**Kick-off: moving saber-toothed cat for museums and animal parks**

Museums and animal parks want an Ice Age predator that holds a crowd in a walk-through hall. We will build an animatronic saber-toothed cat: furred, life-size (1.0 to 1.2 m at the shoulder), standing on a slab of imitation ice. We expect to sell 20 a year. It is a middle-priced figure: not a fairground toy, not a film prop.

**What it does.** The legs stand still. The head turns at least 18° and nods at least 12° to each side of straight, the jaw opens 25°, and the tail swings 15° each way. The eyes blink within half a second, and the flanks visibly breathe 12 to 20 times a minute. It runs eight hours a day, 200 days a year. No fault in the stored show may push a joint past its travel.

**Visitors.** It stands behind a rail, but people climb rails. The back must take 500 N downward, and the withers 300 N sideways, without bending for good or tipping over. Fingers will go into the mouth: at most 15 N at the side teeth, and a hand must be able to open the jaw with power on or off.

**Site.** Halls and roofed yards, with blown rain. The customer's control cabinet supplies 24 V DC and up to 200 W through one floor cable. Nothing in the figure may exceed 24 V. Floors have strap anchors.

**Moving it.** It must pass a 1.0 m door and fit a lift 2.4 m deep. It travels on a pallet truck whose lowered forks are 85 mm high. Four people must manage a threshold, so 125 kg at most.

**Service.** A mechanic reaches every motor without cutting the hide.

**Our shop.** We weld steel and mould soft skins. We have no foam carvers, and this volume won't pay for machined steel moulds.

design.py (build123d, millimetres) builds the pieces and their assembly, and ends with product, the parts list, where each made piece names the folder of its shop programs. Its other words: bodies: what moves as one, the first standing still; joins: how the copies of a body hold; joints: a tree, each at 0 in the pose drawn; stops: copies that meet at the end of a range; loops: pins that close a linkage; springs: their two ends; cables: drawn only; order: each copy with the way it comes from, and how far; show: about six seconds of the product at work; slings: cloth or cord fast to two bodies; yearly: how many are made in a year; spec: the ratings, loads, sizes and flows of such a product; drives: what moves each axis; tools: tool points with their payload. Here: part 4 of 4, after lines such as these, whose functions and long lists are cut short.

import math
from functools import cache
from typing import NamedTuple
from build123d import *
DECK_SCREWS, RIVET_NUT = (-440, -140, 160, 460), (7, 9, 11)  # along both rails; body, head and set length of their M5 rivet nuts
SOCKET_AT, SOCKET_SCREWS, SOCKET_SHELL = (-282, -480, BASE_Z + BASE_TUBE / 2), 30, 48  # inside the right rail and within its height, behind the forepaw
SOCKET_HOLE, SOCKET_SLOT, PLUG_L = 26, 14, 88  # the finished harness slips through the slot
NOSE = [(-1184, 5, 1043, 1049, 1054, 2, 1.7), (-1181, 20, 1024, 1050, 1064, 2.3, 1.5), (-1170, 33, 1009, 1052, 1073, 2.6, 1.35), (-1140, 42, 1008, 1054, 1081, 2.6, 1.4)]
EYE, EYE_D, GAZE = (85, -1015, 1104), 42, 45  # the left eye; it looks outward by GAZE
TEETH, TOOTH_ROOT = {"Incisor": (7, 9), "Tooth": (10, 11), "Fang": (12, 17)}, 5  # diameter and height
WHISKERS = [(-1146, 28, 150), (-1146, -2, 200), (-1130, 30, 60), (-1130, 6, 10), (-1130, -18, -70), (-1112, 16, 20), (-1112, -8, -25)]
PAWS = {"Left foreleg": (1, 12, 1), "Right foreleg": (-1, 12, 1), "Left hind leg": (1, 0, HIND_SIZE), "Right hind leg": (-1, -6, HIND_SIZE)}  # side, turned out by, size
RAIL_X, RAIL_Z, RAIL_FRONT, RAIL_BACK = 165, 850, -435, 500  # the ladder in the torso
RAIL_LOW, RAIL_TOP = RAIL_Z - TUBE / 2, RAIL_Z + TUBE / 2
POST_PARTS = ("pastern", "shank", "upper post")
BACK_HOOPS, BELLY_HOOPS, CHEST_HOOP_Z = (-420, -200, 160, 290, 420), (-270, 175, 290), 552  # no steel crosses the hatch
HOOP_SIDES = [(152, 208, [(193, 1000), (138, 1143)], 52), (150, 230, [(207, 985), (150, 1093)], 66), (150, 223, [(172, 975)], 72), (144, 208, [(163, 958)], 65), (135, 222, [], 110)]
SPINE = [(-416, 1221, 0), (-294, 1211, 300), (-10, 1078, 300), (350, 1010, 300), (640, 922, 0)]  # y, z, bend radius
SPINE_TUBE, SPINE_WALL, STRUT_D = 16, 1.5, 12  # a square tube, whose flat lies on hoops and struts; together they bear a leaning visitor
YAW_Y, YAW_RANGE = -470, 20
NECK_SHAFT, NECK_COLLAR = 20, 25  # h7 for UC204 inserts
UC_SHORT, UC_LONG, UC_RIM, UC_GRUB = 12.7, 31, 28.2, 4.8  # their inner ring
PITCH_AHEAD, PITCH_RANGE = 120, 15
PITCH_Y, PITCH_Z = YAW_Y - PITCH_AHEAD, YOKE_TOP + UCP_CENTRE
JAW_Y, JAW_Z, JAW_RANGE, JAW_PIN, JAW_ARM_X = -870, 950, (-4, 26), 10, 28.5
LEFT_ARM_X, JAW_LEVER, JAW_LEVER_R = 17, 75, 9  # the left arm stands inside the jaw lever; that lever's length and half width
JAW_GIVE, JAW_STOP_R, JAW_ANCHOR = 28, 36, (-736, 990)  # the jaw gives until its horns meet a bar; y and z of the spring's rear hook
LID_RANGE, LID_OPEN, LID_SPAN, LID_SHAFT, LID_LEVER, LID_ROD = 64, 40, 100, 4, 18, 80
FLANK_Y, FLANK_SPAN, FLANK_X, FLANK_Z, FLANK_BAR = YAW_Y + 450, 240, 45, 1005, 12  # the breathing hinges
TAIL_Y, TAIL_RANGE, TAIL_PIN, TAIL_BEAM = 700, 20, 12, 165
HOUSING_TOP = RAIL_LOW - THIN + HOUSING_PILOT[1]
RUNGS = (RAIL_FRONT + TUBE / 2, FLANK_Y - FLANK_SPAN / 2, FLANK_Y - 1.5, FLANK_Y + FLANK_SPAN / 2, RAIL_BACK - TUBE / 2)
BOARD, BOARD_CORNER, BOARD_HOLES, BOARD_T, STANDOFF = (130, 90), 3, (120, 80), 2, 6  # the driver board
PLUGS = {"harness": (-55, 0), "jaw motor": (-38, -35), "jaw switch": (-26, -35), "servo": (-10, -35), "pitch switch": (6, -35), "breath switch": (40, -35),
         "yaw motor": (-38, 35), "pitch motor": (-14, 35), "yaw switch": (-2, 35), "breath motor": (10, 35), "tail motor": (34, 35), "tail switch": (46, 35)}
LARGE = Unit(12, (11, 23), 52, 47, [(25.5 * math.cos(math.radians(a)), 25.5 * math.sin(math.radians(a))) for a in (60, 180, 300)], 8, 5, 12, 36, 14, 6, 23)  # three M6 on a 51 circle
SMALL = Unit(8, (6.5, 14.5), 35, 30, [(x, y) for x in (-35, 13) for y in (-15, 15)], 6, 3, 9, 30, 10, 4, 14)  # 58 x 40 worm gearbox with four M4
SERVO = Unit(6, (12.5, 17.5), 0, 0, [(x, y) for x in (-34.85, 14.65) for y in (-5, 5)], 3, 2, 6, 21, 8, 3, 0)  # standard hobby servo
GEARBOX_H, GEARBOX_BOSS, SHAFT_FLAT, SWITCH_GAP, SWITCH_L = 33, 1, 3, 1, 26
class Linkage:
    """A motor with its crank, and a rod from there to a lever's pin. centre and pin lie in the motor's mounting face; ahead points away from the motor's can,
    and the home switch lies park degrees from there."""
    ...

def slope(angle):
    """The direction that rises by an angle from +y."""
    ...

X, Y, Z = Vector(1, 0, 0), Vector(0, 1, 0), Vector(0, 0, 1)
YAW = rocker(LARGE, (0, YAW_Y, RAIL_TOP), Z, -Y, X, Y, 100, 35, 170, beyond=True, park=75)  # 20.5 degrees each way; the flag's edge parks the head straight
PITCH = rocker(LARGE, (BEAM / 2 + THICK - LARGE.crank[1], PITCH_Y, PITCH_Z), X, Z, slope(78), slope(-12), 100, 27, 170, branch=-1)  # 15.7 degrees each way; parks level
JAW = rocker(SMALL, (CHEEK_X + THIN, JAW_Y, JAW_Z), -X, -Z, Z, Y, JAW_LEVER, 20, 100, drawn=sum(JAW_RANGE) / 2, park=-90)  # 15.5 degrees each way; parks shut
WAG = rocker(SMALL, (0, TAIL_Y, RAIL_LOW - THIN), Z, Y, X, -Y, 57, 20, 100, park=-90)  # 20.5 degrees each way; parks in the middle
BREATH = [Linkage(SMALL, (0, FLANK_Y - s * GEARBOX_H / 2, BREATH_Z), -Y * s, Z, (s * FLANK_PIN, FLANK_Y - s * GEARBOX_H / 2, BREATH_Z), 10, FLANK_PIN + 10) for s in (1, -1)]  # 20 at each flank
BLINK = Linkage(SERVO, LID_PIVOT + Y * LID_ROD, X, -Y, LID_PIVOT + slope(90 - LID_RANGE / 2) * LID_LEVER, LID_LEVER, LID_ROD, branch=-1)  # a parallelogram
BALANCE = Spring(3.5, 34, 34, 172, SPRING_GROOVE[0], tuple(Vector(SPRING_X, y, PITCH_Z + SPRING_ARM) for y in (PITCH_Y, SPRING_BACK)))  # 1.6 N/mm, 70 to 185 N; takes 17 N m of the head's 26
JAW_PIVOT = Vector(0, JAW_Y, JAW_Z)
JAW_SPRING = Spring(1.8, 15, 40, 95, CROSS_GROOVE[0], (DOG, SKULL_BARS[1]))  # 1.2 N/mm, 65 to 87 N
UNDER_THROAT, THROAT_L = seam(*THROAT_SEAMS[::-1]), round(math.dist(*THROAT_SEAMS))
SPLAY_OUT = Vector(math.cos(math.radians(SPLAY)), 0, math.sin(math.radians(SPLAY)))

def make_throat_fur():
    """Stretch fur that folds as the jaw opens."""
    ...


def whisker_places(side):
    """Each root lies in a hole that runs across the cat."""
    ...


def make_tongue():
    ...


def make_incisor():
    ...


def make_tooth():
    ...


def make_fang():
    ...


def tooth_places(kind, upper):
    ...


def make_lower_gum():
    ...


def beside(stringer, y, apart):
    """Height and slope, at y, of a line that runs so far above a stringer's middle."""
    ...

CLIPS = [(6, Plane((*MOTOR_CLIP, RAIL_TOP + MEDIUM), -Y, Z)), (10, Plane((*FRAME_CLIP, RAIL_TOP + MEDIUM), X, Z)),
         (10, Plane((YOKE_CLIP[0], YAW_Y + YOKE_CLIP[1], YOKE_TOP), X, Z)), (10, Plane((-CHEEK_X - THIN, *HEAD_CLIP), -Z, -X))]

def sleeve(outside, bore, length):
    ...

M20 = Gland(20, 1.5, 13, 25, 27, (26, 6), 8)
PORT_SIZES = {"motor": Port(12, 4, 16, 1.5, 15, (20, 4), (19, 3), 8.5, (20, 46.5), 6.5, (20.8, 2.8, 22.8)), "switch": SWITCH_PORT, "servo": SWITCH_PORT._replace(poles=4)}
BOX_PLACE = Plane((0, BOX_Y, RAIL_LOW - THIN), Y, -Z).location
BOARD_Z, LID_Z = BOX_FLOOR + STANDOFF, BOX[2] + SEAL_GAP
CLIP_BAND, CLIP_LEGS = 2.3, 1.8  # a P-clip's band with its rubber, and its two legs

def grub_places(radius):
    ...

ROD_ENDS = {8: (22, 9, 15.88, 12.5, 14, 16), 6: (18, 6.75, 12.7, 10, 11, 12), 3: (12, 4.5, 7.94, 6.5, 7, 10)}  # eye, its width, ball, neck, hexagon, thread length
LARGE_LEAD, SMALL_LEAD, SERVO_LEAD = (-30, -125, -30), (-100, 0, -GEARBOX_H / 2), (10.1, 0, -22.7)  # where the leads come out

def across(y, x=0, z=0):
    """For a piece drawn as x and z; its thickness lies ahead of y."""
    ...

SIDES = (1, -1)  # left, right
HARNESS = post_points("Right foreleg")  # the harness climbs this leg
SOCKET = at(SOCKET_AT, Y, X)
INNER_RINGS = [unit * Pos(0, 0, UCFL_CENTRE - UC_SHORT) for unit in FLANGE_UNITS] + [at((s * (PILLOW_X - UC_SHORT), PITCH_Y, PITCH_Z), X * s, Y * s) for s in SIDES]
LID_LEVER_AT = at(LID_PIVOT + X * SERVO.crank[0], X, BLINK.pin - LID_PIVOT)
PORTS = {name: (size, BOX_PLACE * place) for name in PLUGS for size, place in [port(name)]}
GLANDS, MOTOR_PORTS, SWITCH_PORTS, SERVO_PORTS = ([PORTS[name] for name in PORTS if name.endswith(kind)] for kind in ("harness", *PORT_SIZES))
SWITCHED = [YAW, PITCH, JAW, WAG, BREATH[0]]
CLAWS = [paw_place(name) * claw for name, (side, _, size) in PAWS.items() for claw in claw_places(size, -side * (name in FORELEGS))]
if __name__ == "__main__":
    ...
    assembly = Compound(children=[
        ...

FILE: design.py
        UNDER_THROAT.location * make_throat_fur(),  # Throat fur-1
        Location() * make_lower_gum(),  # Lower gum-1
        *[place * make_incisor() for place in tooth_places("Incisor", False)],  # Incisor
        *[place * make_tooth() for upper in (True, False) for place in tooth_places("Tooth", upper)],  # Tooth
        *[place * make_fang() for upper in (True, False) for place in tooth_places("Fang", upper)],  # Fang
        Location() * make_tongue(),  # Tongue-1
    ])


# ======================================================================== product
def one(*names):
    return [f"{name}-1" for name in names]


def some(name, *numbers):
    return [f"{name}-{k}" for k in numbers]


def run(name, last, first=1):
    return some(name, *range(first, last + 1))


def made(names, material, finish, **more):
    return {name: {"folder": name.lower().replace(" ", "_"), "material": material, "finish": finish, **more} for name in names}


def unit(name, material, finish, grams, *threads):
    return {"bought": name, "material": material, "finish": finish, "grams": grams, **({"threads": list(threads)} if threads else {})}


def thread(d, pitch, start, end, male=False):
    return {"male": male, "d": d, "pitch": pitch, "from": list(start), "to": list(end)}


def connectors(size):
    socket, plug = (f"circular {what} M{size.size} A, {size.poles} pins, {how}, IP67" for what, how in (("connector", "panel, front mount, with wires"), ("cable plug", "straight")))
    mouth = size.flange[1]
    return {"socket": unit(socket, "brass", "nickel", size.grams[0], thread(size.thread, size.pitch, (0, 0, 0), (0, 0, -size.tail), True), thread(size.size, 1, (0, 0, mouth), (0, 0, mouth - size.reach - 0.5))),
            "socket nut": unit(socket, "brass", "nickel", size.grams[1], thread(size.thread, size.pitch, (0, 0, 0), (0, 0, size.nut[1]))),
            "plug": unit(plug, "pa66", "black plastic", size.grams[2], thread(size.size, 1, (0, 0, 0), (0, 0, -size.reach), True))}


def put(copies, way, travel=150):
    return {"put": copies, "from": list(way), "travel": travel}


def led(copies, *moves):
    return {"put": copies, "path": [list(move) for move in moves]}


def group(name, first, *steps):
    return {"group": name, "steps": [{"put": first}, *steps]}


def joined(kind, firsts, *seconds):
    return [[a, b, kind] for a in firsts for b in seconds]


def paired(kind, firsts, seconds):
    return [[a, b, kind] for a, b in zip(firsts, seconds)]


def hinge(name, on, moves, point, axis, limits=None):
    return {"name": name, "type": "hinge", "on": on, "moves": moves, "at": list(point), "axis": list(axis), **({"range": list(limits)} if limits else {})}


def hooked(copy, spring, first, second):
    return {"copy": copy, "from": [first, list(spring.place.position)], "to": [second, list((spring.place * Pos(0, 0, spring.fitted)).position)]}


POST_NAMES = [[f"{name} {part}" for name in PAWS] for part in POST_PARTS]
LEG_HALVES = [[f"{name} {half}" for name in PAWS] for half in ("outer", "inner")]
BACK_HOOP_NAMES, BELLY_HOOP_NAMES = ["Withers hoop", "Shoulder hoop", "Back hoop", "Loin hoop", "Hip hoop"], ["Chest hoop", "Belly hoop", "Groin hoop"]
RING_NAMES, SKULL_HOOP_NAMES = ["Rear neck ring", "Middle neck ring", "Front neck ring"], ["Rear skull hoop", "Front skull hoop"]
STRUT_NAMES = ["Front strut", "Middle strut", "Rear strut"]
TOE_COPIES, HEEL_COPIES = one("Left forepaw", "Right forepaw") + run("Hind paw", 2), run("Fore heel", 2) + run("Hind heel", 2)
CLAW_COPIES = [run("Claw", 5), run("Claw", 10, 6), run("Claw", 14, 11), run("Claw", 18, 15)]
UPPER_COPIES, LOWER_COPIES = run("Tooth", 10) + run("Fang", 2), run("Incisor", 4) + run("Tooth", 16, 11) + run("Fang", 4, 3)
NECK_MOTOR = "worm gear motor 24 V 60 W, 250:1, 12 rpm, 15 N m, 3 x M6 on 51, keyed shaft 12 mm"
SMALL_MOTOR, BREATH_MOTOR = (f"worm gear motor 5840, 24 V, 30 rpm, 1.8 N m, {shafts}" for shafts in ("D shaft 8 mm", "two D shafts 8 mm"))
UCFL, UCP = "two-bolt flange bearing UCFL204, bore 20, sealed", "pillow block UCP204, shaft 20, 33.3 high, bolts 95 apart"
HOBBY_SERVO = "hobby servo standard 55 g, metal gears, 1 N m, with aluminium arm"
GLAND = "nylon cable gland with locknut, M20 x 1.5, for 7 to 13 mm, IP68"
SMALL_THREADS = [thread(4, 0.7, (x, y, 0), (x, y, -6)) for x, y in SMALL.screws]
GRUB_THREADS = [thread(6, 1, outer.position, inner.position) for outer, inner in zip(grub_places(UC_RIM / 2), grub_places(NECK_SHAFT / 2))]
BRONZE = ("sintered bronze SINT-A50, oil-soaked", "bronze")
COAT, PALE = "#a18c73 fur", "#cdc1b2 fur"

PIECES = {
    **made(["Block"], "pine", "#5c4a3d wood"),
    **made(["Deck"], "plywood", "plywood"),
    **made(["Base rail", "Crossbar", *sum(POST_NAMES, []), "Ladder rail", "Rung", "Tail beam", "Neck beam", *BACK_HOOP_NAMES, *BELLY_HOOP_NAMES, *SKULL_HOOP_NAMES, "Spine", "Keel",
            *STRUT_NAMES, *RING_NAMES, "Flank bar", "Flank rib", "Flank stringer"], "mild steel S235", "dark grey paint"),
    **made(["Anchor plate", "Foot pad", "Socket bracket", "Foot plate", "Bearing plate", "Motor plate", "Box strap", "Flank upright", "Breath plate", "Tail plate", "Yaw shaft", "Yoke", "Stop tab",
            "Motor upright", "Pitch shaft", "Pitch lever", "Spring lever", "Neck flange", "Skull flange", "Left cheek", "Right cheek", "Palate plate", "Muzzle plate", "Left jaw arm", "Right jaw arm",
            "Chin plate", "Flank lug", "Tail pin", "Tail lever", "Front spring pin", "Rear spring pin", "Jaw dog", "Skull bar", "Lid stop"], "structural steel S355", "dark grey paint"),
    **made(["Yaw crank", "Pitch crank", "Small crank", "Lid lever", "Jaw lever"], "structural steel S355", "zinc steel"),
    **made(["Large spacer", "Small spacer", "Lid spacer", "Crank spacer"], "brass C360", "brass"),
    **made(["Jaw pin", "Lid shaft", "Tail washer", "Tail spacer"], "stainless steel 303", "stainless steel"),
    **made(["Tail housing"], "aluminium 6061-T6", "aluminium"),
    **made(["Crank guard", "Box lid"], "aluminium 5052-H32", "aluminium"),
    **made(["Board box"], "PA12", "light grey paint"),
    **made(["Box gasket"], "foam", "black rubber"),  # closed-cell EPDM
    **made(["Tail core"], "stainless spring steel 301", "stainless steel"),
    **made(["Balance spring", "Jaw spring"], "spring steel", "blackened steel"),
    **made(["Driver board"], "FR4", "green"),
    **made(["Ice"], "foam", "#a9dbee plastic"),
    **made(["Left flank", "Right flank", "Left tail", "Right tail", "Left head", "Right head", *sum(LEG_HALVES, [])], "foam", COAT),
    **made(["Neck", "Tail fur"], "fabric", COAT),
    **made(["Throat fur"], "fabric", PALE),
    **made(["Left ear", "Right ear"], "foam", COAT, inside="#2b2420 fur"),
    **made(["Belly", "Belly hatch", "Chin", "Left forepaw", "Right forepaw", "Fore heel", "Hind paw", "Hind heel"], "foam", PALE),
    **made(["Left sabre", "Right sabre", *TEETH], "resin", "#f4f0e6 plastic"),
    **made(["Claw"], "resin", "#26211f plastic"),
    **made(["Upper gum"], "PA12", "#4a1d20 paint"),
    **made(["Lower gum"], "PA12", "#d9726c paint"),
    **made(["Left eyelid", "Right eyelid", "Left eye cup", "Right eye cup"], "PA12", "#1f1b1a plastic"),
    **made(["Nose"], "silicone", "#463c3f rubber"),
    **made(["Tongue"], "silicone", "#c2455a rubber"),
    "Eye": unit("acrylic eye 42 mm, amber with a round pupil", "acrylic", "#e59a1c plastic", 45) | {"inside": "black plastic"},
    "Whisker": {**unit("nylon whisker 0.8 x 95, curved", "PA6", "white plastic", 0.12), "flexible": True},
    **{name: {**unit(f"open-ended nylon coil zip, 20 wide, {length} m, with slider", "PA6", "#cdc1b2 plastic", grams), "flexible": True} for name, length, grams in (("Hatch zip", 1.2, 36), ("Neck zip", 1.8, 54))},
    "Neck motor": unit(NECK_MOTOR, "zinc alloy", "black paint", 1250, *[thread(6, 1, (x, y, 0), (x, y, -10)) for x, y in LARGE.screws]),
    "Neck motor shaft": unit(NECK_MOTOR, "steel", "steel", 47),
    "Small motor": unit(SMALL_MOTOR, "zinc alloy", "zinc alloy", 390, *SMALL_THREADS),
    "Small motor shaft": unit(SMALL_MOTOR, "steel", "steel", 18.7),
    "Breath motor": unit(BREATH_MOTOR, "zinc alloy", "zinc alloy", 390, *SMALL_THREADS),
    "Breath motor shaft": unit(BREATH_MOTOR, "steel", "steel", 24.6),
    "Servo": unit(HOBBY_SERVO, "pa6, glass-filled", "black plastic", 53.8),
    "Servo horn": unit(HOBBY_SERVO, "aluminium", "aluminium", 5, thread(3, 0.5, (LID_LEVER, 0, SERVO.crank[1]), (LID_LEVER, 0, SERVO.crank[0]))),
    "Home switch": unit("inductive switch M8 x 1, 2 mm, PNP, 24 V, IP67", "brass", "nickel", 12, thread(8, 1, (0, 0, 0), (0, 0, 4 - SWITCH_L), True)),
    "Socket": unit("circular socket, 16 poles, 10 A, keyed, square flange, back shell with gland, IP67", "zinc alloy", "nickel", 85, thread(28, 1.5, (0, 0, 18), (0, 0, 5), True)),
    "Plug": unit("circular plug, 16 poles, 10 A, keyed, with gland, IP67", "zinc alloy", "nickel", 110, thread(28, 1.5, (0, 0, 7), (0, 0, 18))),
    "Flange unit": unit(UCFL, "cast iron", "green paint", 388),
    "Flange unit ring": unit(UCFL, "bearing steel 100Cr6", "bright steel", 72, *GRUB_THREADS),
    "Pillow block": unit(UCP, "cast iron", "green paint", 588),
    "Pillow block ring": unit(UCP, "bearing steel 100Cr6", "bright steel", 72, *GRUB_THREADS),
    "Tail bearing outer ring": {"bought": "BEARING 6001"},
    "Tail bearing inner ring": {"bought": "BEARING 6001"},
    "Jaw bush": unit("flanged sintered bush 10 x 16 x 10, flange 22 x 3", *BRONZE, 11.63),
    "Flank bush": unit("flanged sintered bush 8 x 12 x 8, flange 16 x 2", *BRONZE, 4.48),
    "Lid bush": unit("flanged sintered bush 4 x 8 x 4, flange 12 x 2", *BRONZE, 1.82),
    **{name: entry for u, pitch, load, grams in ((LARGE, 1.25, 10, (32.7, 10.3)), (SMALL, 1, 6.8, (19.6, 5.4)), (SERVO, 0.5, 2.4, (4.5, 1.5)))
       for sold in [f"rod end bearing SI{u.pin}, female M{u.pin}, lined, {load} kN"]
       for name, entry in ((f"Rod end M{u.pin}", unit(sold, "zinc steel", "zinc steel", grams[0], thread(u.pin, pitch, (0, 0, -u.shank), (0, 0, ROD_ENDS[u.pin][-1] - u.shank)))),
                           (f"Ball M{u.pin}", unit(sold, "bearing steel", "chrome", grams[1])))},
    "Buffer": unit("rubber stop buffer 20 x 20 with M6 stud", "rubber", "black rubber", 12.3, thread(6, 1, (0, 0, 0), (0, 0, -18), True)),
    "Harness sleeve": unit("flanged rubber cable sleeve 14 x 18 x 40", "rubber", "black rubber", 5.4),
    "Shoulder screw": unit("shoulder screw 8 x 10, M6, ISO 7379, 12.9", "alloy steel 12.9", "blackened steel", 11.1, thread(6, 1, (0, 0, -2.6), (0, 0, -11), True)),
    "Key": unit("square-ended parallel key DIN6885 B 4 x 4 x 12, steel C45", "steel C45", "bright steel", 1.5),
    "Circlip": unit("shaft circlip DIN 471 10 x 1, groove 9.6 x 1.1", "spring steel", "blackened spring steel", 0.43),
    "Rivet nut": unit("blind rivet nut M5, countersunk head, sheet 1.5-4, steel", "zinc steel", "zinc steel", 1.64, thread(5, 0.8, (0, 0, -RIVET_NUT[2] / 2), (0, 0, -RIVET_NUT[2]))),
    **{name: unit(f"steel cable clamp with rubber lining, for {d} mm and one M5 screw", "zinc steel", "zinc steel", grams) for name, d, grams in (("Clip", 10, 6.5), ("Small clip", 6, 5.1))},
    "Harness gland": unit(GLAND, "pa6", "light grey plastic", 12.8, thread(M20.thread, M20.pitch, (0, 0, 0), (0, 0, -M20.tail), True)),
    "Harness gland nut": unit(GLAND, "pa6", "light grey plastic", 2, thread(M20.thread, M20.pitch, (0, 0, 0), (0, 0, M20.nut[1]))),
    **{f"{kind.capitalize()} {name}": entry for kind, size in PORT_SIZES.items() for name, entry in connectors(size).items()},
    **{name: {"bought": code} for name, code in {
        "Deck screw": "ISO7380 M5x20", "Foot bolt": "ISO4017 M10x16", "Flange unit bolt": "ISO4017 M10x25", "Pillow block bolt": "ISO4017 M10x40", "Head bolt": "ISO4762 M8x16",
        "Head dowel": "ISO2338 6x16", "Neck motor screw": "ISO7380 M6x12", "Small motor screw": "ISO7380 M4x8", "Housing screw": "ISO7380 M4x10", "Guard screw": "ISO7380 M4x6",
        "Socket screw": "ISO7380 M3x6", "Board screw": "ISO7380 M3x6", "Skull screw": "ISO7380 M3x6", "Tail screw": "ISO7380 M5x10",
        "Box screw": "ISO7380 M4x10", "Clip screw": "ISO7380 M5x8", "Head clip screw": "ISO7380 M5x12", "Box insert": "INSERT M4x8", "Board insert": "INSERT M3x4",
        "Pin screw M8": "ISO4762 M8x25", "Pin screw M6": "ISO4762 M6x20", "Pin screw M3": "ISO4762 M3x12",
        "Ring set screw": "ISO4026 M6x4", "Set screw M5": "ISO4026 M5x8", "Set screw M4": "ISO4026 M4x6", "Set screw M3": "ISO4026 M3x5", "Insert": "INSERT M3x4",
        "Neck rod": f"ROD M8x{YAW.rod_length}", "Short rod": f"ROD M6x{JAW.rod_length}", "Flank rod": f"ROD M6x{BREATH[0].rod_length}", "Lid rod": f"ROD M3x{BLINK.rod_length}", "Sabre stud": "ROD M6x35",
        "Thin nut M8": "ISO4035 M8", "Thin nut M6": "ISO4035 M6", "Nut M3": "ISO4032 M3", "Switch nut": "ISO4035 M8x1", "Sabre nut": "ISO7040 M6", "Lock nut": "ISO7040 M8",
        "Lock nut M10": "ISO7040 M10", "Head clip nut": "ISO7040 M5", "Washer M10": "ISO7089 M10"}.items()},
}


class Rod(NamedTuple):
    """The copies of one linkage's rod and its two pins, and the bodies that it joins."""
    name: str
    link: Linkage
    number: int  # among the rods of its size
    bar: str
    crank: str
    lever: str

    def both(self, piece):
        return some(piece, 2 * self.number - 1, 2 * self.number)

    def parts(self):
        """Rod ends, balls, lock nuts, spacers and pin screws: the crank's first, then the lever's."""
        d = self.link.unit.pin
        nut, sleeve = {8: ("Thin nut M8", "Large spacer"), 6: ("Thin nut M6", "Small spacer"), 3: ("Nut M3", "Lid spacer")}[d]
        return [self.both(piece) for piece in (f"Rod end M{d}", f"Ball M{d}", nut, sleeve, f"Pin screw M{d}")]

    def pin(self, k):
        _, balls, _, sleeves, screws = self.parts()
        return [balls[k], sleeves[k], screws[k]]

    def steps(self, *moves, screws_too=False):
        """The rod is set to length on the bench, brought in by these moves and screwed to crank and lever."""
        ends, balls, nuts, sleeves, screws = self.parts()
        way = (self.link.eyes[1] - self.link.eyes[0]).normalized()
        return [group(self.name, [self.bar], put(nuts[:1], -way, 30), put(nuts[1:], way, 30), put([ends[0], balls[0]], -way, 30), put([ends[1], balls[1]], way, 30)),
                *[led([sleeve], up * 5, *moves) for sleeve, up in zip(sleeves, self.link.heads)], led([f"@{self.name}"], *moves),
                *[led([s], up * 5 * self.link.unit.ball / 2, *moves[1:] * screws_too) for s, up in zip(screws, self.link.heads)]]


RODS = [Rod("yaw rod", YAW, 1, "Neck rod-1", "yaw crank", "yoke"), Rod("pitch rod", PITCH, 2, "Neck rod-2", "pitch crank", "head"), Rod("jaw rod", JAW, 1, "Short rod-1", "jaw crank", "jaw lever"),
        Rod("tail rod", WAG, 2, "Short rod-2", "tail crank", "tail"), Rod("left flank rod", BREATH[0], 3, "Flank rod-1", "breath crank", "left ribs"),
        Rod("right flank rod", BREATH[1], 4, "Flank rod-2", "breath crank", "right ribs"), Rod("lid rod", BLINK, 1, "Lid rod-1", "servo arm", "lids")]

BODIES = {
    "frame": one("Base rail"),
    "yoke": [*one("Yaw shaft", "Yoke", "Stop tab", "Motor upright", "Rear spring pin", *RING_NAMES), *run("Flange unit ring", 2), *run("Ring set screw", 4), *some("Buffer", 3, 4), *run("Pillow block", 2),
             *run("Washer M10", 4), *run("Pillow block bolt", 4), "Neck motor-2", *run("Neck motor screw", 6, 4), "Home switch-2", "Switch nut-2", "Balance spring-1",
             "Crank guard-2", *some("Guard screw", 3, 4), *run("Lock nut M10", 4), "Clip-2", "Clip screw-3"],
    "head": [*one("Pitch shaft", "Pitch lever", "Spring lever", "Neck beam", "Neck flange", "Front spring pin", "Skull flange", "Left cheek", "Right cheek", "Palate plate", "Muzzle plate", *SKULL_HOOP_NAMES, "Jaw pin",
                  "Left eye cup", "Right eye cup", "Servo", "Small motor", "Left head", "Right head", "Left ear", "Right ear", "Nose", "Throat fur", "Upper gum", "Left sabre", "Right sabre"), *UPPER_COPIES,
             *run("Pillow block ring", 2), *run("Ring set screw", 8, 5), *run("Head bolt", 4), *run("Head dowel", 2), *run("Skull bar", 2), "Lid stop-1", "Jaw spring-1", "Clip-3", *one("Head clip screw", "Head clip nut"),
             *run("Circlip", 2), *run("Lid bush", 2), *run("Eye", 2), *run("Skull screw", 8),
             *run("Small motor screw", 4), "Home switch-3", "Switch nut-3", *run("Whisker", 2 * len(WHISKERS)), *run("Sabre stud", 2), *run("Sabre nut", 2)],
    "lower jaw": [*one("Left jaw arm", "Right jaw arm", "Jaw dog", "Chin plate", "Chin", "Lower gum", "Tongue"), *LOWER_COPIES, *run("Jaw bush", 2)],
    "jaw lever": ["Jaw lever-1", "Jaw bush-3"],
    "lids": [*one("Lid shaft", "Lid lever", "Left eyelid", "Right eyelid"), *run("Set screw M3", 3), *run("Insert", 2)],
    "tail": [*one("Tail pin", "Tail lever", "Tail core", "Tail spacer", "Tail washer", "Lock nut", "Left tail", "Right tail"), *run("Tail bearing inner ring", 2), *run("Tail screw", 2)],
    **{name: [f"Flank bar-{k}", f"Flank lug-{k}", *[f"{piece}-{2 * k - j}" for piece in ("Flank rib", "Flank stringer", "Shoulder screw") for j in (1, 0)]] for k, name in ((1, "left ribs"), (2, "right ribs"))},
    "yaw crank": one("Yaw crank", "Neck motor shaft", "Key", "Set screw M5"),
    "pitch crank": ["Pitch crank-1", "Neck motor shaft-2", "Key-2", "Set screw M5-2"],
    "jaw crank": one("Small crank", "Crank spacer", "Small motor shaft", "Set screw M4"),
    "tail crank": ["Small crank-2", "Crank spacer-2", "Small motor shaft-2", "Set screw M4-2"],
    "breath crank": ["Breath motor shaft-1", *some("Small crank", 3, 4), *some("Crank spacer", 3, 4), *some("Set screw M4", 3, 4)],
    "servo arm": one("Servo horn"),
}
for rod in RODS:
    BODIES[rod.name] = [rod.bar, *rod.parts()[0], *rod.parts()[2]]
    BODIES[rod.crank] += rod.pin(0)
    BODIES[rod.lever] += rod.pin(1)

RAILS, LADDER, CHEEKS, FLANK_FOAM, HEAD_FOAM = run("Base rail", 2), run("Ladder rail", 2), one("Left cheek", "Right cheek"), one("Left flank", "Right flank"), one("Left head", "Right head")
PASTERNS, SHANKS, UPPER_POSTS = (one(*names) for names in POST_NAMES)
OUTERS, INNERS = (one(*names) for names in LEG_HALVES)
JOINS = [
    # MIG fillet welds
    *joined("weld", run("Crossbar", 5), *RAILS), *paired("weld", run("Anchor plate", 4), some("Base rail", 1, 1, 2, 2)),
    *paired("weld", run("Foot pad", 4), RAILS * 2), *paired("weld", run("Foot pad", 4), some("Crossbar", 2, 2, 3, 4)), ["Socket bracket-1", "Base rail-2", "weld"],
    *paired("weld", run("Foot plate", 4), PASTERNS), *paired("weld", PASTERNS, SHANKS), *paired("weld", SHANKS, UPPER_POSTS), *paired("weld", UPPER_POSTS, LADDER * 2),
    *joined("weld", run("Rung", 5) + one("Motor plate", *BACK_HOOP_NAMES, *BELLY_HOOP_NAMES), *LADDER), *joined("weld", one(*BACK_HOOP_NAMES), "Spine-1"), *joined("weld", one(*BELLY_HOOP_NAMES[1:]), "Keel-1"),
    *paired("weld", run("Bearing plate", 2) + run("Flank upright", 2) + one("Breath plate", "Tail beam"), some("Rung", 1, 1, 2, 4, 3, 5)), ["Tail plate-1", "Tail beam-1", "weld"],
    *joined("weld", run("Box strap", 2), "Rung-2"), *joined("weld", one(*STRUT_NAMES), "Spine-1"), *paired("weld", one(*STRUT_NAMES), run("Flank upright", 2) + one("Tail beam")),
    *joined("weld", one("Yaw shaft", "Stop tab", "Motor upright", *RING_NAMES), "Yoke-1"), *paired("weld", one("Front spring pin", "Rear spring pin"), one("Spring lever", "Motor upright")),
    *joined("weld", one("Pitch lever", "Spring lever"), "Pitch shaft-1", "Neck beam-1"), ["Neck flange-1", "Neck beam-1", "weld"],
    *joined("weld", one("Skull flange", "Palate plate", "Muzzle plate", *SKULL_HOOP_NAMES) + run("Skull bar", 2), *CHEEKS), ["Lid stop-1", "Right cheek-1", "weld"], *joined("weld", one("Left jaw arm", "Right jaw arm"), "Chin plate-1", "Jaw dog-1"),
    *[join for k in (1, 2) for join in joined("weld", some("Flank rib", 2 * k - 1, 2 * k), f"Flank bar-{k}", *some("Flank stringer", 2 * k - 1, 2 * k))],
    *paired("weld", run("Flank lug", 2), some("Flank stringer", 1, 3)), ["Tail pin-1", "Tail lever-1", "weld"],
    *paired("press", run("Jaw bush", 3) + run("Lid bush", 2) + run("Flank bush", 4), one("Left jaw arm", "Right jaw arm", "Jaw lever") + CHEEKS + some("Flank upright", 2, 1, 1, 2)),
    *joined("press", run("Tail bearing outer ring", 2), "Tail housing-1"), *joined("press", run("Head dowel", 2), "Skull flange-1"),
    *paired("stake", run("Rivet nut", 8), [rail for rail in RAILS for _ in DECK_SCREWS]),  # the rivet tool folds a collar behind the tube's wall, which is not drawn
    *paired("press", run("Key", 2), run("Neck motor shaft", 2)), *paired("press", run("Harness sleeve", 2), ["Foot pad-2", "Ladder rail-2"]), *joined("snap", run("Circlip", 2), "Jaw pin-1"),
    *paired("rests", run("Block", 4), some("Base rail", 2, 1, 2, 1)),
    # Contact adhesive on foam, epoxy on resin and nylon
    ["Ice-1", "Deck-1", "glue"], *paired("glue", OUTERS, INNERS), *paired("glue", OUTERS + INNERS, SHANKS * 2), *paired("glue", OUTERS, FLANK_FOAM * 2),
    *joined("glue", FLANK_FOAM, "Belly-1"), *paired("glue", TOE_COPIES, HEEL_COPIES), *paired("glue", TOE_COPIES + HEEL_COPIES, OUTERS * 2),
    *[join for claws, toes in zip(CLAW_COPIES, TOE_COPIES) for join in joined("glue", claws, toes)],
    *joined("glue", one("Left tail", "Right tail"), "Tail core-1"), ["Left tail-1", "Right tail-1", "glue"],
    *joined("glue", HEAD_FOAM, "Upper gum-1"), *paired("glue", one("Left ear", "Right ear"), HEAD_FOAM),
    *paired("glue", run("Whisker", 2 * len(WHISKERS)), [half for half in HEAD_FOAM for _ in WHISKERS]), *paired("glue", run("Eye", 2), one("Left eye cup", "Right eye cup")),
    *joined("glue", one("Palate plate") + UPPER_COPIES, "Upper gum-1"), *paired("glue", run("Sabre stud", 2), one("Left sabre", "Right sabre")),
    *joined("glue", one("Chin", "Lower gum"), "Chin plate-1"), *joined("glue", LOWER_COPIES, "Lower gum-1"),
    ["Nose-1", "Muzzle plate-1", "snap"], ["Tongue-1", "Lower gum-1", "snap"],
    *paired("press", run("Insert", 2), one("Left eyelid", "Right eyelid")), *joined("press", run("Box insert", 8) + run("Board insert", 4), "Board box-1"),  # knurled, and melted in
    ["Box gasket-1", "Box lid-1", "glue"],
    [*FLANK_FOAM, "glue"], [*HEAD_FOAM, "glue"],
    *joined("glue", HEAD_FOAM, "Neck-1", "Throat fur-1"), ["Chin-1", "Throat fur-1", "glue"], *joined("glue", FLANK_FOAM + one("Left tail", "Right tail"), "Tail fur-1"),
    # The neck's zip opens on the neck drives, the head's screws and the skull; that of the hatch on the board and the other drives
    ["Neck-1", "Neck zip-1", "sew"], *joined("glue", FLANK_FOAM, "Neck zip-1"), *joined("glue", one("Belly", "Belly hatch"), "Hatch zip-1"),
]

JOINTS = [
    hinge("neck yaw", "frame", "yoke", (0, YAW_Y, RAIL_Z), Z, (-YAW_RANGE, YAW_RANGE)),
    hinge("neck pitch", "yoke", "head", (0, PITCH_Y, PITCH_Z), -X, (-PITCH_RANGE, PITCH_RANGE)),
    hinge("jaw", "head", "jaw lever", JAW_PIVOT, X, JAW_RANGE),
    hinge("jaw relief", "jaw lever", "lower jaw", JAW_PIVOT, X, (0, JAW_GIVE)),
    hinge("eyelids", "head", "lids", (0, *EYE[1:]), X, (0, LID_RANGE)),
    hinge("tail", "frame", "tail", (0, TAIL_Y, HOUSING_TOP), Z, (-TAIL_RANGE, TAIL_RANGE)),
    hinge("breathing", "frame", "breath crank", BREATH[0].centre, BREATH[0].axis),
    *[hinge(f"{name} hinge", "frame", name, (s * FLANK_X, FLANK_Y, FLANK_Z), -Y * s) for s, name in zip(SIDES, ("left ribs", "right ribs"))],
    *[hinge(f"{rod.crank} shaft", on, rod.crank, rod.link.centre, rod.link.axis) for rod, on in zip(RODS[:4] + RODS[-1:], ("frame", "yoke", "head", "frame", "head"))],
    *[hinge(f"{rod.name} pin", rod.crank, rod.name, rod.link.eyes[0], rod.link.axis) for rod in RODS],
]


def drive(joint, by, link, lever, torque, most, rpm):
    """A crank gives its least torque at the joint in the middle of the swing, where the joint is fastest. most: the motor's torque when the board trips it. The worm holds the pose."""
    ratio = lever / link.throw
    return {"joint": joint, "by": by, "rated": round(torque * ratio, 1), "peak": round(most * ratio, 1), "speed": round(6 * rpm / ratio), "brake": False}


def fit_motor(link, motor, screws, crank_copy, set_screw, *moves, key=None):
    """Motor, screws, key or spacer, crank and set screw of one drive."""
    side = Plane(link.turned).y_dir
    seat = put([key], Plane(link.turned).x_dir, 10) if key else put([crank_copy.replace("Small crank", "Crank spacer")], link.axis, 20)
    return [led(motor, -link.axis * 30, *moves), put(screws, link.axis, 30), seat, put([crank_copy], link.axis, 20), put([set_screw], side, 15)]


def fit_switch(k):
    link = SWITCHED[k - 1]
    return [put([f"Home switch-{k}"], -link.axis, 80 if link is YAW else 20), put([f"Switch nut-{k}"], -link.axis, 80 if link is YAW else 25)]


def fit_grubs(*rings):
    return [led([f"Ring set screw-{2 * k + j - 1}"], Plane(INNER_RINGS[k - 1] * place).z_dir * 5, Plane(INNER_RINGS[k - 1] * place).z_dir * 40 if k < 3 else X * SIDES[k - 3] * 20) for k in rings for j, place in enumerate(grub_places(UC_RIM))]


def fit_ribs(k):
    out, along = X * SIDES[k - 1], -Y * SIDES[k - 1]
    return [group(f"ribs {k}", [f"Flank bar-{k}"], put(some("Flank rib", 2 * k - 1, 2 * k), out, 30),
                  group(f"stringer {k}", [f"Flank stringer-{2 * k - 1}"], put([f"Flank lug-{k}"], along, 100)), put([f"@stringer {k}"], -out, 60), put([f"Flank stringer-{2 * k}"], along, 200)),
            put([f"@ribs {k}"], out, 250), put([f"Shoulder screw-{2 * k - 1}"], -along, 30), put([f"Shoulder screw-{2 * k}"], along, 30)]


PORT_COPIES = [(f"{kind} socket-{k}", Plane(place).z_dir) for kind, ports in (("Motor", MOTOR_PORTS), ("Switch", SWITCH_PORTS), ("Servo", SERVO_PORTS)) for k, (_, place) in enumerate(ports, 1)]
UNDER_LADDER = (-Z * 145, Y * 120, X * 400)


def fit_leg(k, name):
    side, turn, _ = PAWS[name]
    out, back = Vector(side * SPLAY_OUT.X, 0, SPLAY_OUT.Z), Y.rotate(Axis.Z, side * turn)
    return [group(f"toes {k}", [TOE_COPIES[k]], *[put([claw], Plane(CLAWS[int(claw.split("-")[1]) - 1]).y_dir * -1, 30) for claw in CLAW_COPIES[k]]),
            led([f"@toes {k}"], Z * 40, -back * 250), led([HEEL_COPIES[k]], Z * 40, back * 150), led([INNERS[k]], -out * 30, -Y * 300), put([OUTERS[k]], out, 200)]


# Every screw that has no lock nut, the rod ends' pins and the set screws first of all, goes in with medium thread locker
ORDER = [
    group("base", RAILS, put(run("Crossbar", 5), Z), put(run("Anchor plate", 4), -Z), put(run("Foot pad", 4), Z), put(one("Socket bracket"), -Z)),
    group("armature", LADDER, put(run("Rung", 5), Z), put(UPPER_POSTS, -Z, 300), put(SHANKS, -Z, 350), put(PASTERNS, -Z, 300), put(run("Foot plate", 4), -Z), put(one("Tail beam"), Y),
          put(one("Bearing plate", "Motor plate") + run("Flank upright", 2), Z, 200), put(["Bearing plate-2", "Breath plate-1", "Tail plate-1", *run("Box strap", 2)], -Z, 200),
          put(one(*BACK_HOOP_NAMES, *STRUT_NAMES), Z, 400), led(one("Spine"), Y * 10, Z * 350), put(one(*BELLY_HOOP_NAMES), -Z, 100), put(one("Keel"), -Z, 100)),
    group("yoke frame", one("Yoke"), put(one("Yaw shaft", "Stop tab"), -Z), put(one("Motor upright"), Z), put(one("Rear spring pin"), -X, 20), put(one(*RING_NAMES), -Y, 200)),
    group("neck frame", one("Pitch shaft"), put(one("Pitch lever"), X), put(one("Spring lever"), -X), put(one("Front spring pin"), -X, 20), put(one("Neck beam"), -Y), put(one("Neck flange"), -Y)),
    group("skull frame", one("Skull flange"), put(CHEEKS[:1], X), put(CHEEKS[1:], -X), put(one("Palate plate"), -Z), put(one("Muzzle plate"), -Y), put(one(*SKULL_HOOP_NAMES), Z, 200),
          put(run("Skull bar", 2), X, 100), put(one("Lid stop"), -X, 50)),
    group("jaw", one("Chin plate"), put(one("Left jaw arm", "Right jaw arm"), Z), put(one("Jaw dog"), X, 90), put(one("Jaw bush"), X, 30), put(["Jaw bush-2"], -X, 30),
          put(one("Lower gum"), Z), put(LOWER_COPIES, Z, 30), put(one("Tongue"), Z), put(one("Chin"), -Z)),
    group("tail arm", one("Tail lever"), put(one("Tail pin"), -Z, 30), put(one("Tail core"), Z), put(run("Tail screw", 2), Z, 30)),
    group("tail bearings", one("Tail housing"), put(one("Tail bearing outer ring", "Tail bearing inner ring"), Z, 30), put(one("Tail spacer"), -Z, 40), put(["Tail bearing outer ring-2", "Tail bearing inner ring-2"], -Z, 30)),
    group("box", one("Board box"), put(run("Box insert", 4), Z, 20), put(run("Box insert", 8, 5), -Z, 20), put(run("Board insert", 4), -Z, 80),
          put(one("Driver board"), -Z, 80), put(run("Board screw", 4), -Z, 70),
          *[step for name, out in [("Harness gland-1", -Y), *PORT_COPIES] for step in (put([name], out, 20), led([name.replace("-", " nut-")], out * -18, -Z * 50))]),
    group("lid", one("Box lid"), put(one("Box gasket"), Z, 20)),

    group("skull", ["@skull frame"], put(run("Head dowel", 2), Y, 20), put(one("Lid bush"), X, 30), put(["Lid bush-2"], -X, 30), put(["Clip-3"], -X, 30), put(one("Head clip screw"), -X, 30), put(one("Head clip nut"), X, 20),
          *fit_motor(JAW, one("Small motor", "Small motor shaft"), run("Small motor screw", 4), "Small crank-1", "Set screw M4-1", Z * 20), *fit_switch(3),
          group("lever", one("Jaw lever"), put(["Jaw bush-3"], X, 30)), put(["@jaw"], -Z, 200), led(["@lever"], Y * 20, -Z * 150),
          put(one("Jaw pin"), X), put(run("Circlip", 2), -Z, 30), *RODS[2].steps(-X * 20, Z * 90), put(one("Jaw spring"), Z),
          led(one("Servo", "Servo horn"), X * 40, Z * 50), put(run("Skull screw", 4), X, 30), put(one("Lid lever"), Z, 60), put(one("Lid shaft"), X), put(one("Set screw M3"), Plane(LID_LEVER_AT).y_dir, 20),
          *RODS[6].steps(X * 20, Z * 50),
          *[step for k, side in ((1, "Left"), (2, "Right")) for out in [X * SIDES[k - 1]] for step in (
              group(f"lid {k}", one(f"{side} eyelid"), put([f"Insert-{k}"], Z, 20)), led([f"@lid {k}"], out * 14, Z * 50), put([f"Set screw M3-{k + 1}"], Z, 20),
              group(f"eye {k}", one(f"{side} eye cup"), put([f"Eye-{k}"], slope(104), 40)), led([f"@eye {k}"], -Z * 30, out * 70), put(some("Skull screw", 2 * k + 3, 2 * k + 4), out, 30))],
          put(one("Upper gum"), -Y), put(UPPER_COPIES, -Z, 6),
          *[step for k, side in ((1, "Left"), (2, "Right")) for step in (group(f"sabre {k}", one(f"{side} sabre"), put([f"Sabre stud-{k}"], Z, 40)), put([f"@sabre {k}"], -Z, 200), put([f"Sabre nut-{k}"], Z, 20))]),
    {"put": run("Block", 4)}, put(["@base"], Z), put(one("Socket"), Y, 60), put(run("Socket screw", 4), Y, 30), put(one("Plug"), Y, 40), put(run("Rivet nut", 8), Z, 20),
    put(one("Deck"), Z), put(run("Deck screw", 8), Z, 30), put(one("Ice"), Z),
    put(["@armature"], Z), put(run("Foot bolt", 16), Z, 25), put(one("Harness sleeve"), -Z, 90), led(["Harness sleeve-2"], Z * 35, -X * 100),
    put(one("Flange unit", "Flange unit ring"), Z, 60), put(["Flange unit-2", "Flange unit ring-2"], -Z, 60),
    put(some("Washer M10", 5, 6), Z, 30), put(run("Flange unit bolt", 2), Z, 50), put(some("Washer M10", 7, 8), -Z, 30), put(some("Flange unit bolt", 3, 4), -Z, 50), put(run("Buffer", 2), Z, 30),
    *fit_motor(YAW, one("Neck motor", "Neck motor shaft"), run("Neck motor screw", 3), "Yaw crank-1", "Set screw M5-1", -Z * 60, key="Key-1"), *fit_switch(1),
    led(["@box"], *UNDER_LADDER), put(run("Box screw", 4), Z, 20),
    put(one("Small clip", "Clip"), Z, 30), put(run("Clip screw", 2), Z, 20),
    led(["@yoke frame"], Z * 114, -Y * 300), *fit_grubs(1, 2), put(["Buffer-3", "Buffer-4", "Clip-2"], Z, 30), put(["Clip screw-3"], Z, 20), *RODS[0].steps(X * 25, Z * 40, Y * 350, X * 200),
    led(one("Crank guard"), Z * 50, X * 250), put(run("Guard screw", 2), Z, 60),
    *fit_motor(PITCH, ["Neck motor-2", "Neck motor shaft-2"], run("Neck motor screw", 6, 4), "Pitch crank-1", "Set screw M5-2", Y * 50, -X * 250, key="Key-2"), *fit_switch(2),
    group("neck beam", ["@neck frame"], put(one("Pillow block", "Pillow block ring"), X, 50), put(["Pillow block-2", "Pillow block ring-2"], -X, 50), *fit_grubs(3, 4)),
    led(["@neck beam"], Z * 30, -Y * 250), led(run("Washer M10", 4), Z * 70, -Y * 200), led(run("Pillow block bolt", 4), Z * 100, -Y * 200), put(run("Lock nut M10", 4), -Z, 30),
    put(["@skull"], -Y), put(run("Head bolt", 4), Y, 40),
    put(one("Balance spring"), Z, 40),  # hooked on with 60 N, while the head is tipped up against its buffer
    *RODS[1].steps(X * 60), led(["Crank guard-2"], X * 50, Y * 60, X * 200), put(some("Guard screw", 3, 4), X, 60),
    *fit_motor(BREATH[0], one("Breath motor", "Breath motor shaft"), run("Small motor screw", 12, 9), "Small crank-3", "Set screw M4-3", -Z * 60),
    put(["Crank spacer-4"], Y, 20), put(["Small crank-4"], Y, 20), put(["Set screw M4-4"], -Z, 15), *fit_switch(5),
    put(some("Flank bush", 1, 4), -Y, 30), put(some("Flank bush", 2, 3), Y, 30), *fit_ribs(1), *fit_ribs(2), *RODS[4].steps(-Y * 20, -Z * 130, screws_too=True), *RODS[5].steps(Y * 20, -Z * 130, screws_too=True),
    put(["@tail bearings"], -Z, 60), put(run("Housing screw", 4), Z, 30), put(["@tail arm"], Z, 70), put(one("Tail washer"), -Z, 30), put(one("Lock nut"), -Z, 30),
    *fit_motor(WAG, ["Small motor-2", "Small motor shaft-2"], run("Small motor screw", 8, 5), "Small crank-2", "Set screw M4-2", -Z * 60), *fit_switch(4), *RODS[3].steps(Z * 60),
    led(["@lid"], *UNDER_LADDER), put(run("Box screw", 8, 5), -Z, 20), *[put([name.replace("socket", "plug")], out, 15) for name, out in PORT_COPIES],
    put(FLANK_FOAM[:1], X, 400), put(FLANK_FOAM[1:], -X, 400), put(one("Belly"), -Z, 200),
    *[step for k, name in enumerate(PAWS) for step in fit_leg(k, name)],
    put(one("Belly hatch"), -Z, 120), put(one("Hatch zip"), -Z, 60), put(one("Left tail"), X), put(one("Right tail"), -X), put(one("Tail fur"), Y, 250),
    put(one("Nose"), -Y),  # its soft stud is drawn through the muzzle plate while the skull is still bare
    put(one("Neck zip"), -Y, 850), put(HEAD_FOAM[:1], X, 300), put(HEAD_FOAM[1:], -X, 300), put(one("Neck"), -Y, 850), put(one("Throat fur"), -Z, 50),
    *[put(one(f"{side} ear"), (s, 0, 1), 100) for s, side in zip(SIDES, ("Left", "Right"))], *[put([f"Whisker-{k + 1}"], Plane(place).z_dir, 20) for k, place in enumerate(whisker_places(1) + whisker_places(-1))],
]


def through(body, place, z, way):
    """A cable's point on the z axis of a place, heading along it (way 1) or against it."""
    return [body, list((place * Pos(0, 0, z)).position), list(Plane(place).z_dir * way)]


def to_board(name):
    """From the inner end of a socket or gland to its plug on the board."""
    size, place = PORTS[name]
    return [through("frame", place, -size.tail, -1), through("frame", BOX_PLACE * Pos(*PLUGS[name]), BOARD_Z + BOARD_T, -1)]


def in_clip(body, k, heading, across=0, up=0):
    d, place = CLIPS[k]
    return [body, list(place.from_local_coords((across, 0, d / 2 + CLIP_BAND + up))), list(heading)]


def cable(d, name, *points, end):
    """From its plug at the box through clips and free points (body, x, y, z) to a terminal (body, place, direction); at a free point it heads from the one before to the next."""
    size, place = PORTS[name]
    stops = [through("frame", place, size.high, 1), *points, [end[0], list(end[1].position), list(end[2])]]
    spot = lambda stop, lead: Vector(stop[1:]) if len(stop) == 4 else Vector(stop[1]) + Vector(stop[2]) * lead
    free = lambda k: [stops[k][0], list(stops[k][1:]), list((spot(stops[k + 1], -20) - spot(stops[k - 1], 20)).normalized())]
    return {"d": d, "finish": "black rubber", "through": [free(k) if len(stop) == 4 else stop for k, stop in enumerate(stops)]}


def at_motor(body, link):
    lead, way = {LARGE.pin: (LARGE_LEAD, Y), SMALL.pin: (SMALL_LEAD, X), SERVO.pin: (SERVO_LEAD, -X)}[link.unit.pin]
    return body, link.motor * Pos(lead), (link.motor * Pos(way)).position - link.centre


def at_switch(body, link):
    return body, link.switch * Pos(0, 0, -SWITCH_L), link.axis


def to_neck(name, across, up):
    """From the right side of the box to the frame's clip, and in a slack loop over the yaw axis to the yoke's; across and up: the cable's place in the bundle."""
    y = PORTS[name][1].position.Y
    return [("frame", -139 + across, round((2 * y - 200) / 3), 814), ("frame", -122 + across, -197, 866 + up), in_clip("frame", 1, -Y, across, up),
            ("frame", -102 + across, -335, 932 + up), ("yoke", -78 + across, -420, 950 + up), in_clip("yoke", 2, -Y, across, up)]


def to_head(name, across, up):
    """On over the pitch axis to the clip on the right cheek."""
    return [*to_neck(name, across, up), ("yoke", -40 + across, -565, 975 + up), ("head", -48 + across, -655, 1024 + up), in_clip("head", 3, -Y, -up, -across)]


def to_tail(y, x):
    """From the left side of the box, up onto the rungs and across them."""
    return [("frame", x, y, 825), *[("frame", x, RUNGS[k], RAIL_TOP + 4) for k in (2, 3)]]


# Supply: the control box, a cabinet of its own, holds the 24 V 15 A supply, the controller and the stop button, whose contactor cuts that supply and so all the drives.
#   Lead and harness: 4 x 1.5 mm2 (24 V and its return, two cores each) and 12 x 0.5 mm2 (five run lines and their common, five home signals, servo pulse), through the socket to J1 of the driver board.
#   24 V, 2.5 A (7.5 A stalled), tripped at 3.7 A, fused 5 A: yaw motor on Q1 and J2, pitch motor on Q2 and J3, each with a 4 x 0.75 mm2 cable and an M12 plug, two cores and pins to a pole.
#   24 V, 0.6 A (2.5 A stalled), tripped at 0.94 A, fused 2 A: breath, tail and jaw motors on Q3 to Q5 and J4 to J6, each with a 4 x 0.34 mm2 cable and an M12 plug.
#   24 V, 0.7 A, fused 1 A: five home switches on J7 to J11, each with a 3-core cable, a 3-pin M8 plug and an input of its own, the comparators' 5 V regulator, and the board's converter.
#   5 V 2 A from that converter: the eyelid servo on J12, with a 3-core cable that also carries its pulse, and a 4-pin M8 plug.
#   Each crank turns one way. The controller pulses the run lines at 1 kHz to start softly and to set the pace: 12 to 20 breaths a minute are 40 to 70% of the breath motor's speed.
#   A shunt and a comparator watch each motor's current within the pulse, and latch it off on a stall until the stop button is pressed and released; the fuses are for short circuits only.
#   One more shunt and comparator watch the board's total, and latch all the motors off at 8 A.
#   The controller also stops a motor whose home switch is a turn late.
# Every lead is made up on the bench, with glued shrink sleeves over the motors' tags. The harness goes up the leg with its contacts crimped on, and these click into their housing in the box.
# Between the clips, cable ties hold the cables to the steel; they are not drawn
CABLES = [
    {"d": 14, "finish": "black rubber", "through": [through("frame", SOCKET, PLUG_L, 1), ["frame", [-200, -340, 112], [1, 0, -0.1]], ["frame", [110, -500, 84], [0.75, -0.65, -0.1]],
                                                    ["frame", [190, -630, 52], [0.3, -0.8, -0.5]], ["frame", [90, -690, 7], [-1, 0.1, 0]],
                                                    ["frame", [-300, -610, 7], [-1, 0.25, 0]], ["frame", [-1250, -300, 7], [-1, 0.35, 0]]]},
    {"d": 12, "finish": "black rubber", "through": [through("frame", SOCKET, -SOCKET_SHELL, -1), ["frame", [-296, -572, 108], [-0.45, -0.9, 0]],
                                                    *[["frame", list(HARNESS[0] + Z * z), [0, 0, 1]] for z in (-18, 8)],
                                                    *[["frame", list(a + (b - a) * f), list((b - a).normalized())] for a, b in zip(HARNESS, HARNESS[1:]) for f in (0.22, 0.5, 0.85)],
                                                    ["frame", list(HARNESS[-1] + Z * 33), [0, 0, 1]], ["frame", [-125, -385, 908], [1, 0, 0]], ["frame", [-85, -385, 868], [0, 0, -1]],
                                                    ["frame", [-62, -372, 800], [0.7, 0.4, -0.6]], ["frame", [-8, -318, 785], [0.4, 0.9, 0]],
                                                    through("frame", PORTS["harness"][1], M20.high, -1), *to_board("harness")]},
    cable(6, "yaw motor", ("frame", 22, -322, 804), ("frame", -25, -328, 824), ("frame", -72, -300, 833), end=at_motor("frame", YAW)),
    cable(3, "yaw switch", ("frame", 134, -200, 768), ("frame", 140, -285, 790), end=at_switch("frame", YAW)),
    cable(6, "pitch motor", ("frame", 140, -213, 820), ("frame", 92, -218, 876), in_clip("frame", 0, -X), ("frame", -62, -228, 905), ("frame", -66, -178, 955), ("yoke", -36, -222, 982), end=at_motor("yoke", PITCH)),
    cable(3, "pitch switch", *to_neck("pitch switch", -0.3, 3.4), ("yoke", -46, -522, 962), ("yoke", -68, -455, 1025), ("yoke", -58, -410, 1054), end=at_switch("yoke", PITCH)),
    cable(5, "jaw motor", *to_head("jaw motor", -2.3, 0), ("head", -50, -775, 1080), ("head", -5, -775, 1155), ("head", 46, -770, 1162), end=at_motor("head", JAW)),
    cable(3, "jaw switch", *to_head("jaw switch", 2, 1.7), ("head", -52, -760, 1074), ("head", 10, -738, 1102), ("head", 92, -738, 1062), end=at_switch("head", JAW)),
    cable(3, "servo", *to_head("servo", 2, -1.7), ("head", -62, -810, 1080), ("head", -84, -930, 1116), ("head", -80, -962, 1108), end=at_motor("head", BLINK)),
    cable(5, "breath motor", ("frame", 144, -156, 755), ("frame", 100, -100, 645), ("frame", 22, -35, 605), end=at_motor("frame", BREATH[0])),
    cable(3, "breath switch", ("frame", -126, -85, 795), ("frame", -62, -20, 788), ("frame", -14, -5, 776), end=at_switch("frame", BREATH[0])),
    cable(5, "tail motor", *to_tail(-112, 140), ("frame", 75, 340, 835), end=at_motor("frame", WAG)),
    cable(3, "tail switch", *to_tail(-85, 126), ("frame", 118, 400, 815), ("frame", 108, 570, 778), end=at_switch("frame", WAG)),
    *[{"d": 3, "finish": "black rubber", "through": to_board(name)} for name in PLUGS if name != "harness"],  # the sockets' own wires
]

# A visitor leans on the back over the loin hoop, or pushes on the side of the withers
VISITOR = [{"on": "Spine-1", "newtons": 500, "way": [0, 0, -1], "at": [0, BACK_HOOPS[3], beside(SPINE, BACK_HOOPS[3], SPINE_TUBE / 2)[0]]},
           {"on": "Withers hoop-1", "newtons": 300, "way": [-1, 0, 0], "at": list(across(BACK_HOOPS[0], *HOOP_SIDES[0][2][0]).position)}]

product = {
    "name": "Animatronic saber-toothed cat",
    "yearly": 20,
    "pieces": PIECES,
    "bodies": BODIES,
    "joins": JOINS,
    "joints": JOINTS,
    "loops": [{"between": [rod.name, rod.lever], "at": list(rod.link.eyes[1]), "axis": list(rod.link.axis)} for rod in RODS],
    "stops": [{"joint": "jaw relief", "at": 0, "between": one("Jaw dog", "Jaw lever")}, {"joint": "jaw relief", "at": JAW_GIVE, "between": one("Right jaw arm", "Skull bar")}],
    "springs": [hooked("Balance spring-1", BALANCE, "head", "yoke"), hooked("Jaw spring-1", JAW_SPRING, "lower jaw", "head")],
    "slings": [["Neck-1", "frame", "head"], ["Throat fur-1", "head", "lower jaw"], ["Tail fur-1", "frame", "tail"]],
    "drives": [drive("neck yaw", one("Neck motor", "Neck motor shaft"), YAW, 100, 15, 22, 12), drive("neck pitch", ["Neck motor-2", "Neck motor shaft-2"], PITCH, 100, 15, 22, 12),
               drive("jaw", one("Small motor", "Small motor shaft"), JAW, JAW_LEVER, 1.8, 2.8, 30), drive("tail", ["Small motor-2", "Small motor shaft-2"], WAG, 57, 1.8, 2.8, 30),
               drive("eyelids", one("Servo", "Servo horn"), BLINK, LID_LEVER, 0.33, 1, 50), drive("breathing", one("Breath motor", "Breath motor shaft"), BREATH[0], BREATH[0].throw, 1.8, 2.8, 30)],
    "tools": [{"on": "Nose-1", "at": [0, NOSE[0][0], NOSE[0][3]], "payload_kg": 0}],
    "cables": CABLES,
    "order": ORDER,
    "show": [{"move": {"neck yaw": YAW_RANGE, "tail": -TAIL_RANGE, "breathing": 120}, "seconds": 1.2}, {"move": {"eyelids": LID_RANGE}, "seconds": 0.2}, {"move": {"eyelids": 0}, "seconds": 0.2},
             {"move": {"neck yaw": 0, "neck pitch": PITCH_RANGE, "jaw": JAW_RANGE[1], "tail": TAIL_RANGE, "breathing": 280}, "seconds": 1.4},
             {"move": {"neck yaw": -YAW_RANGE, "neck pitch": 2, "tail": -TAIL_RANGE, "breathing": 440}, "seconds": 1.4},
             {"move": {"neck yaw": -8, "neck pitch": -PITCH_RANGE, "jaw": JAW_RANGE[0], "tail": TAIL_RANGE, "breathing": 600}, "seconds": 1.4},
             {"move": {"neck yaw": 0, "neck pitch": 0, "jaw": 0, "tail": 0, "breathing": 720}, "seconds": 1}],
    "spec": {"grams": 96000, "volts": 24, "watts": 200, "loads": VISITOR},
}
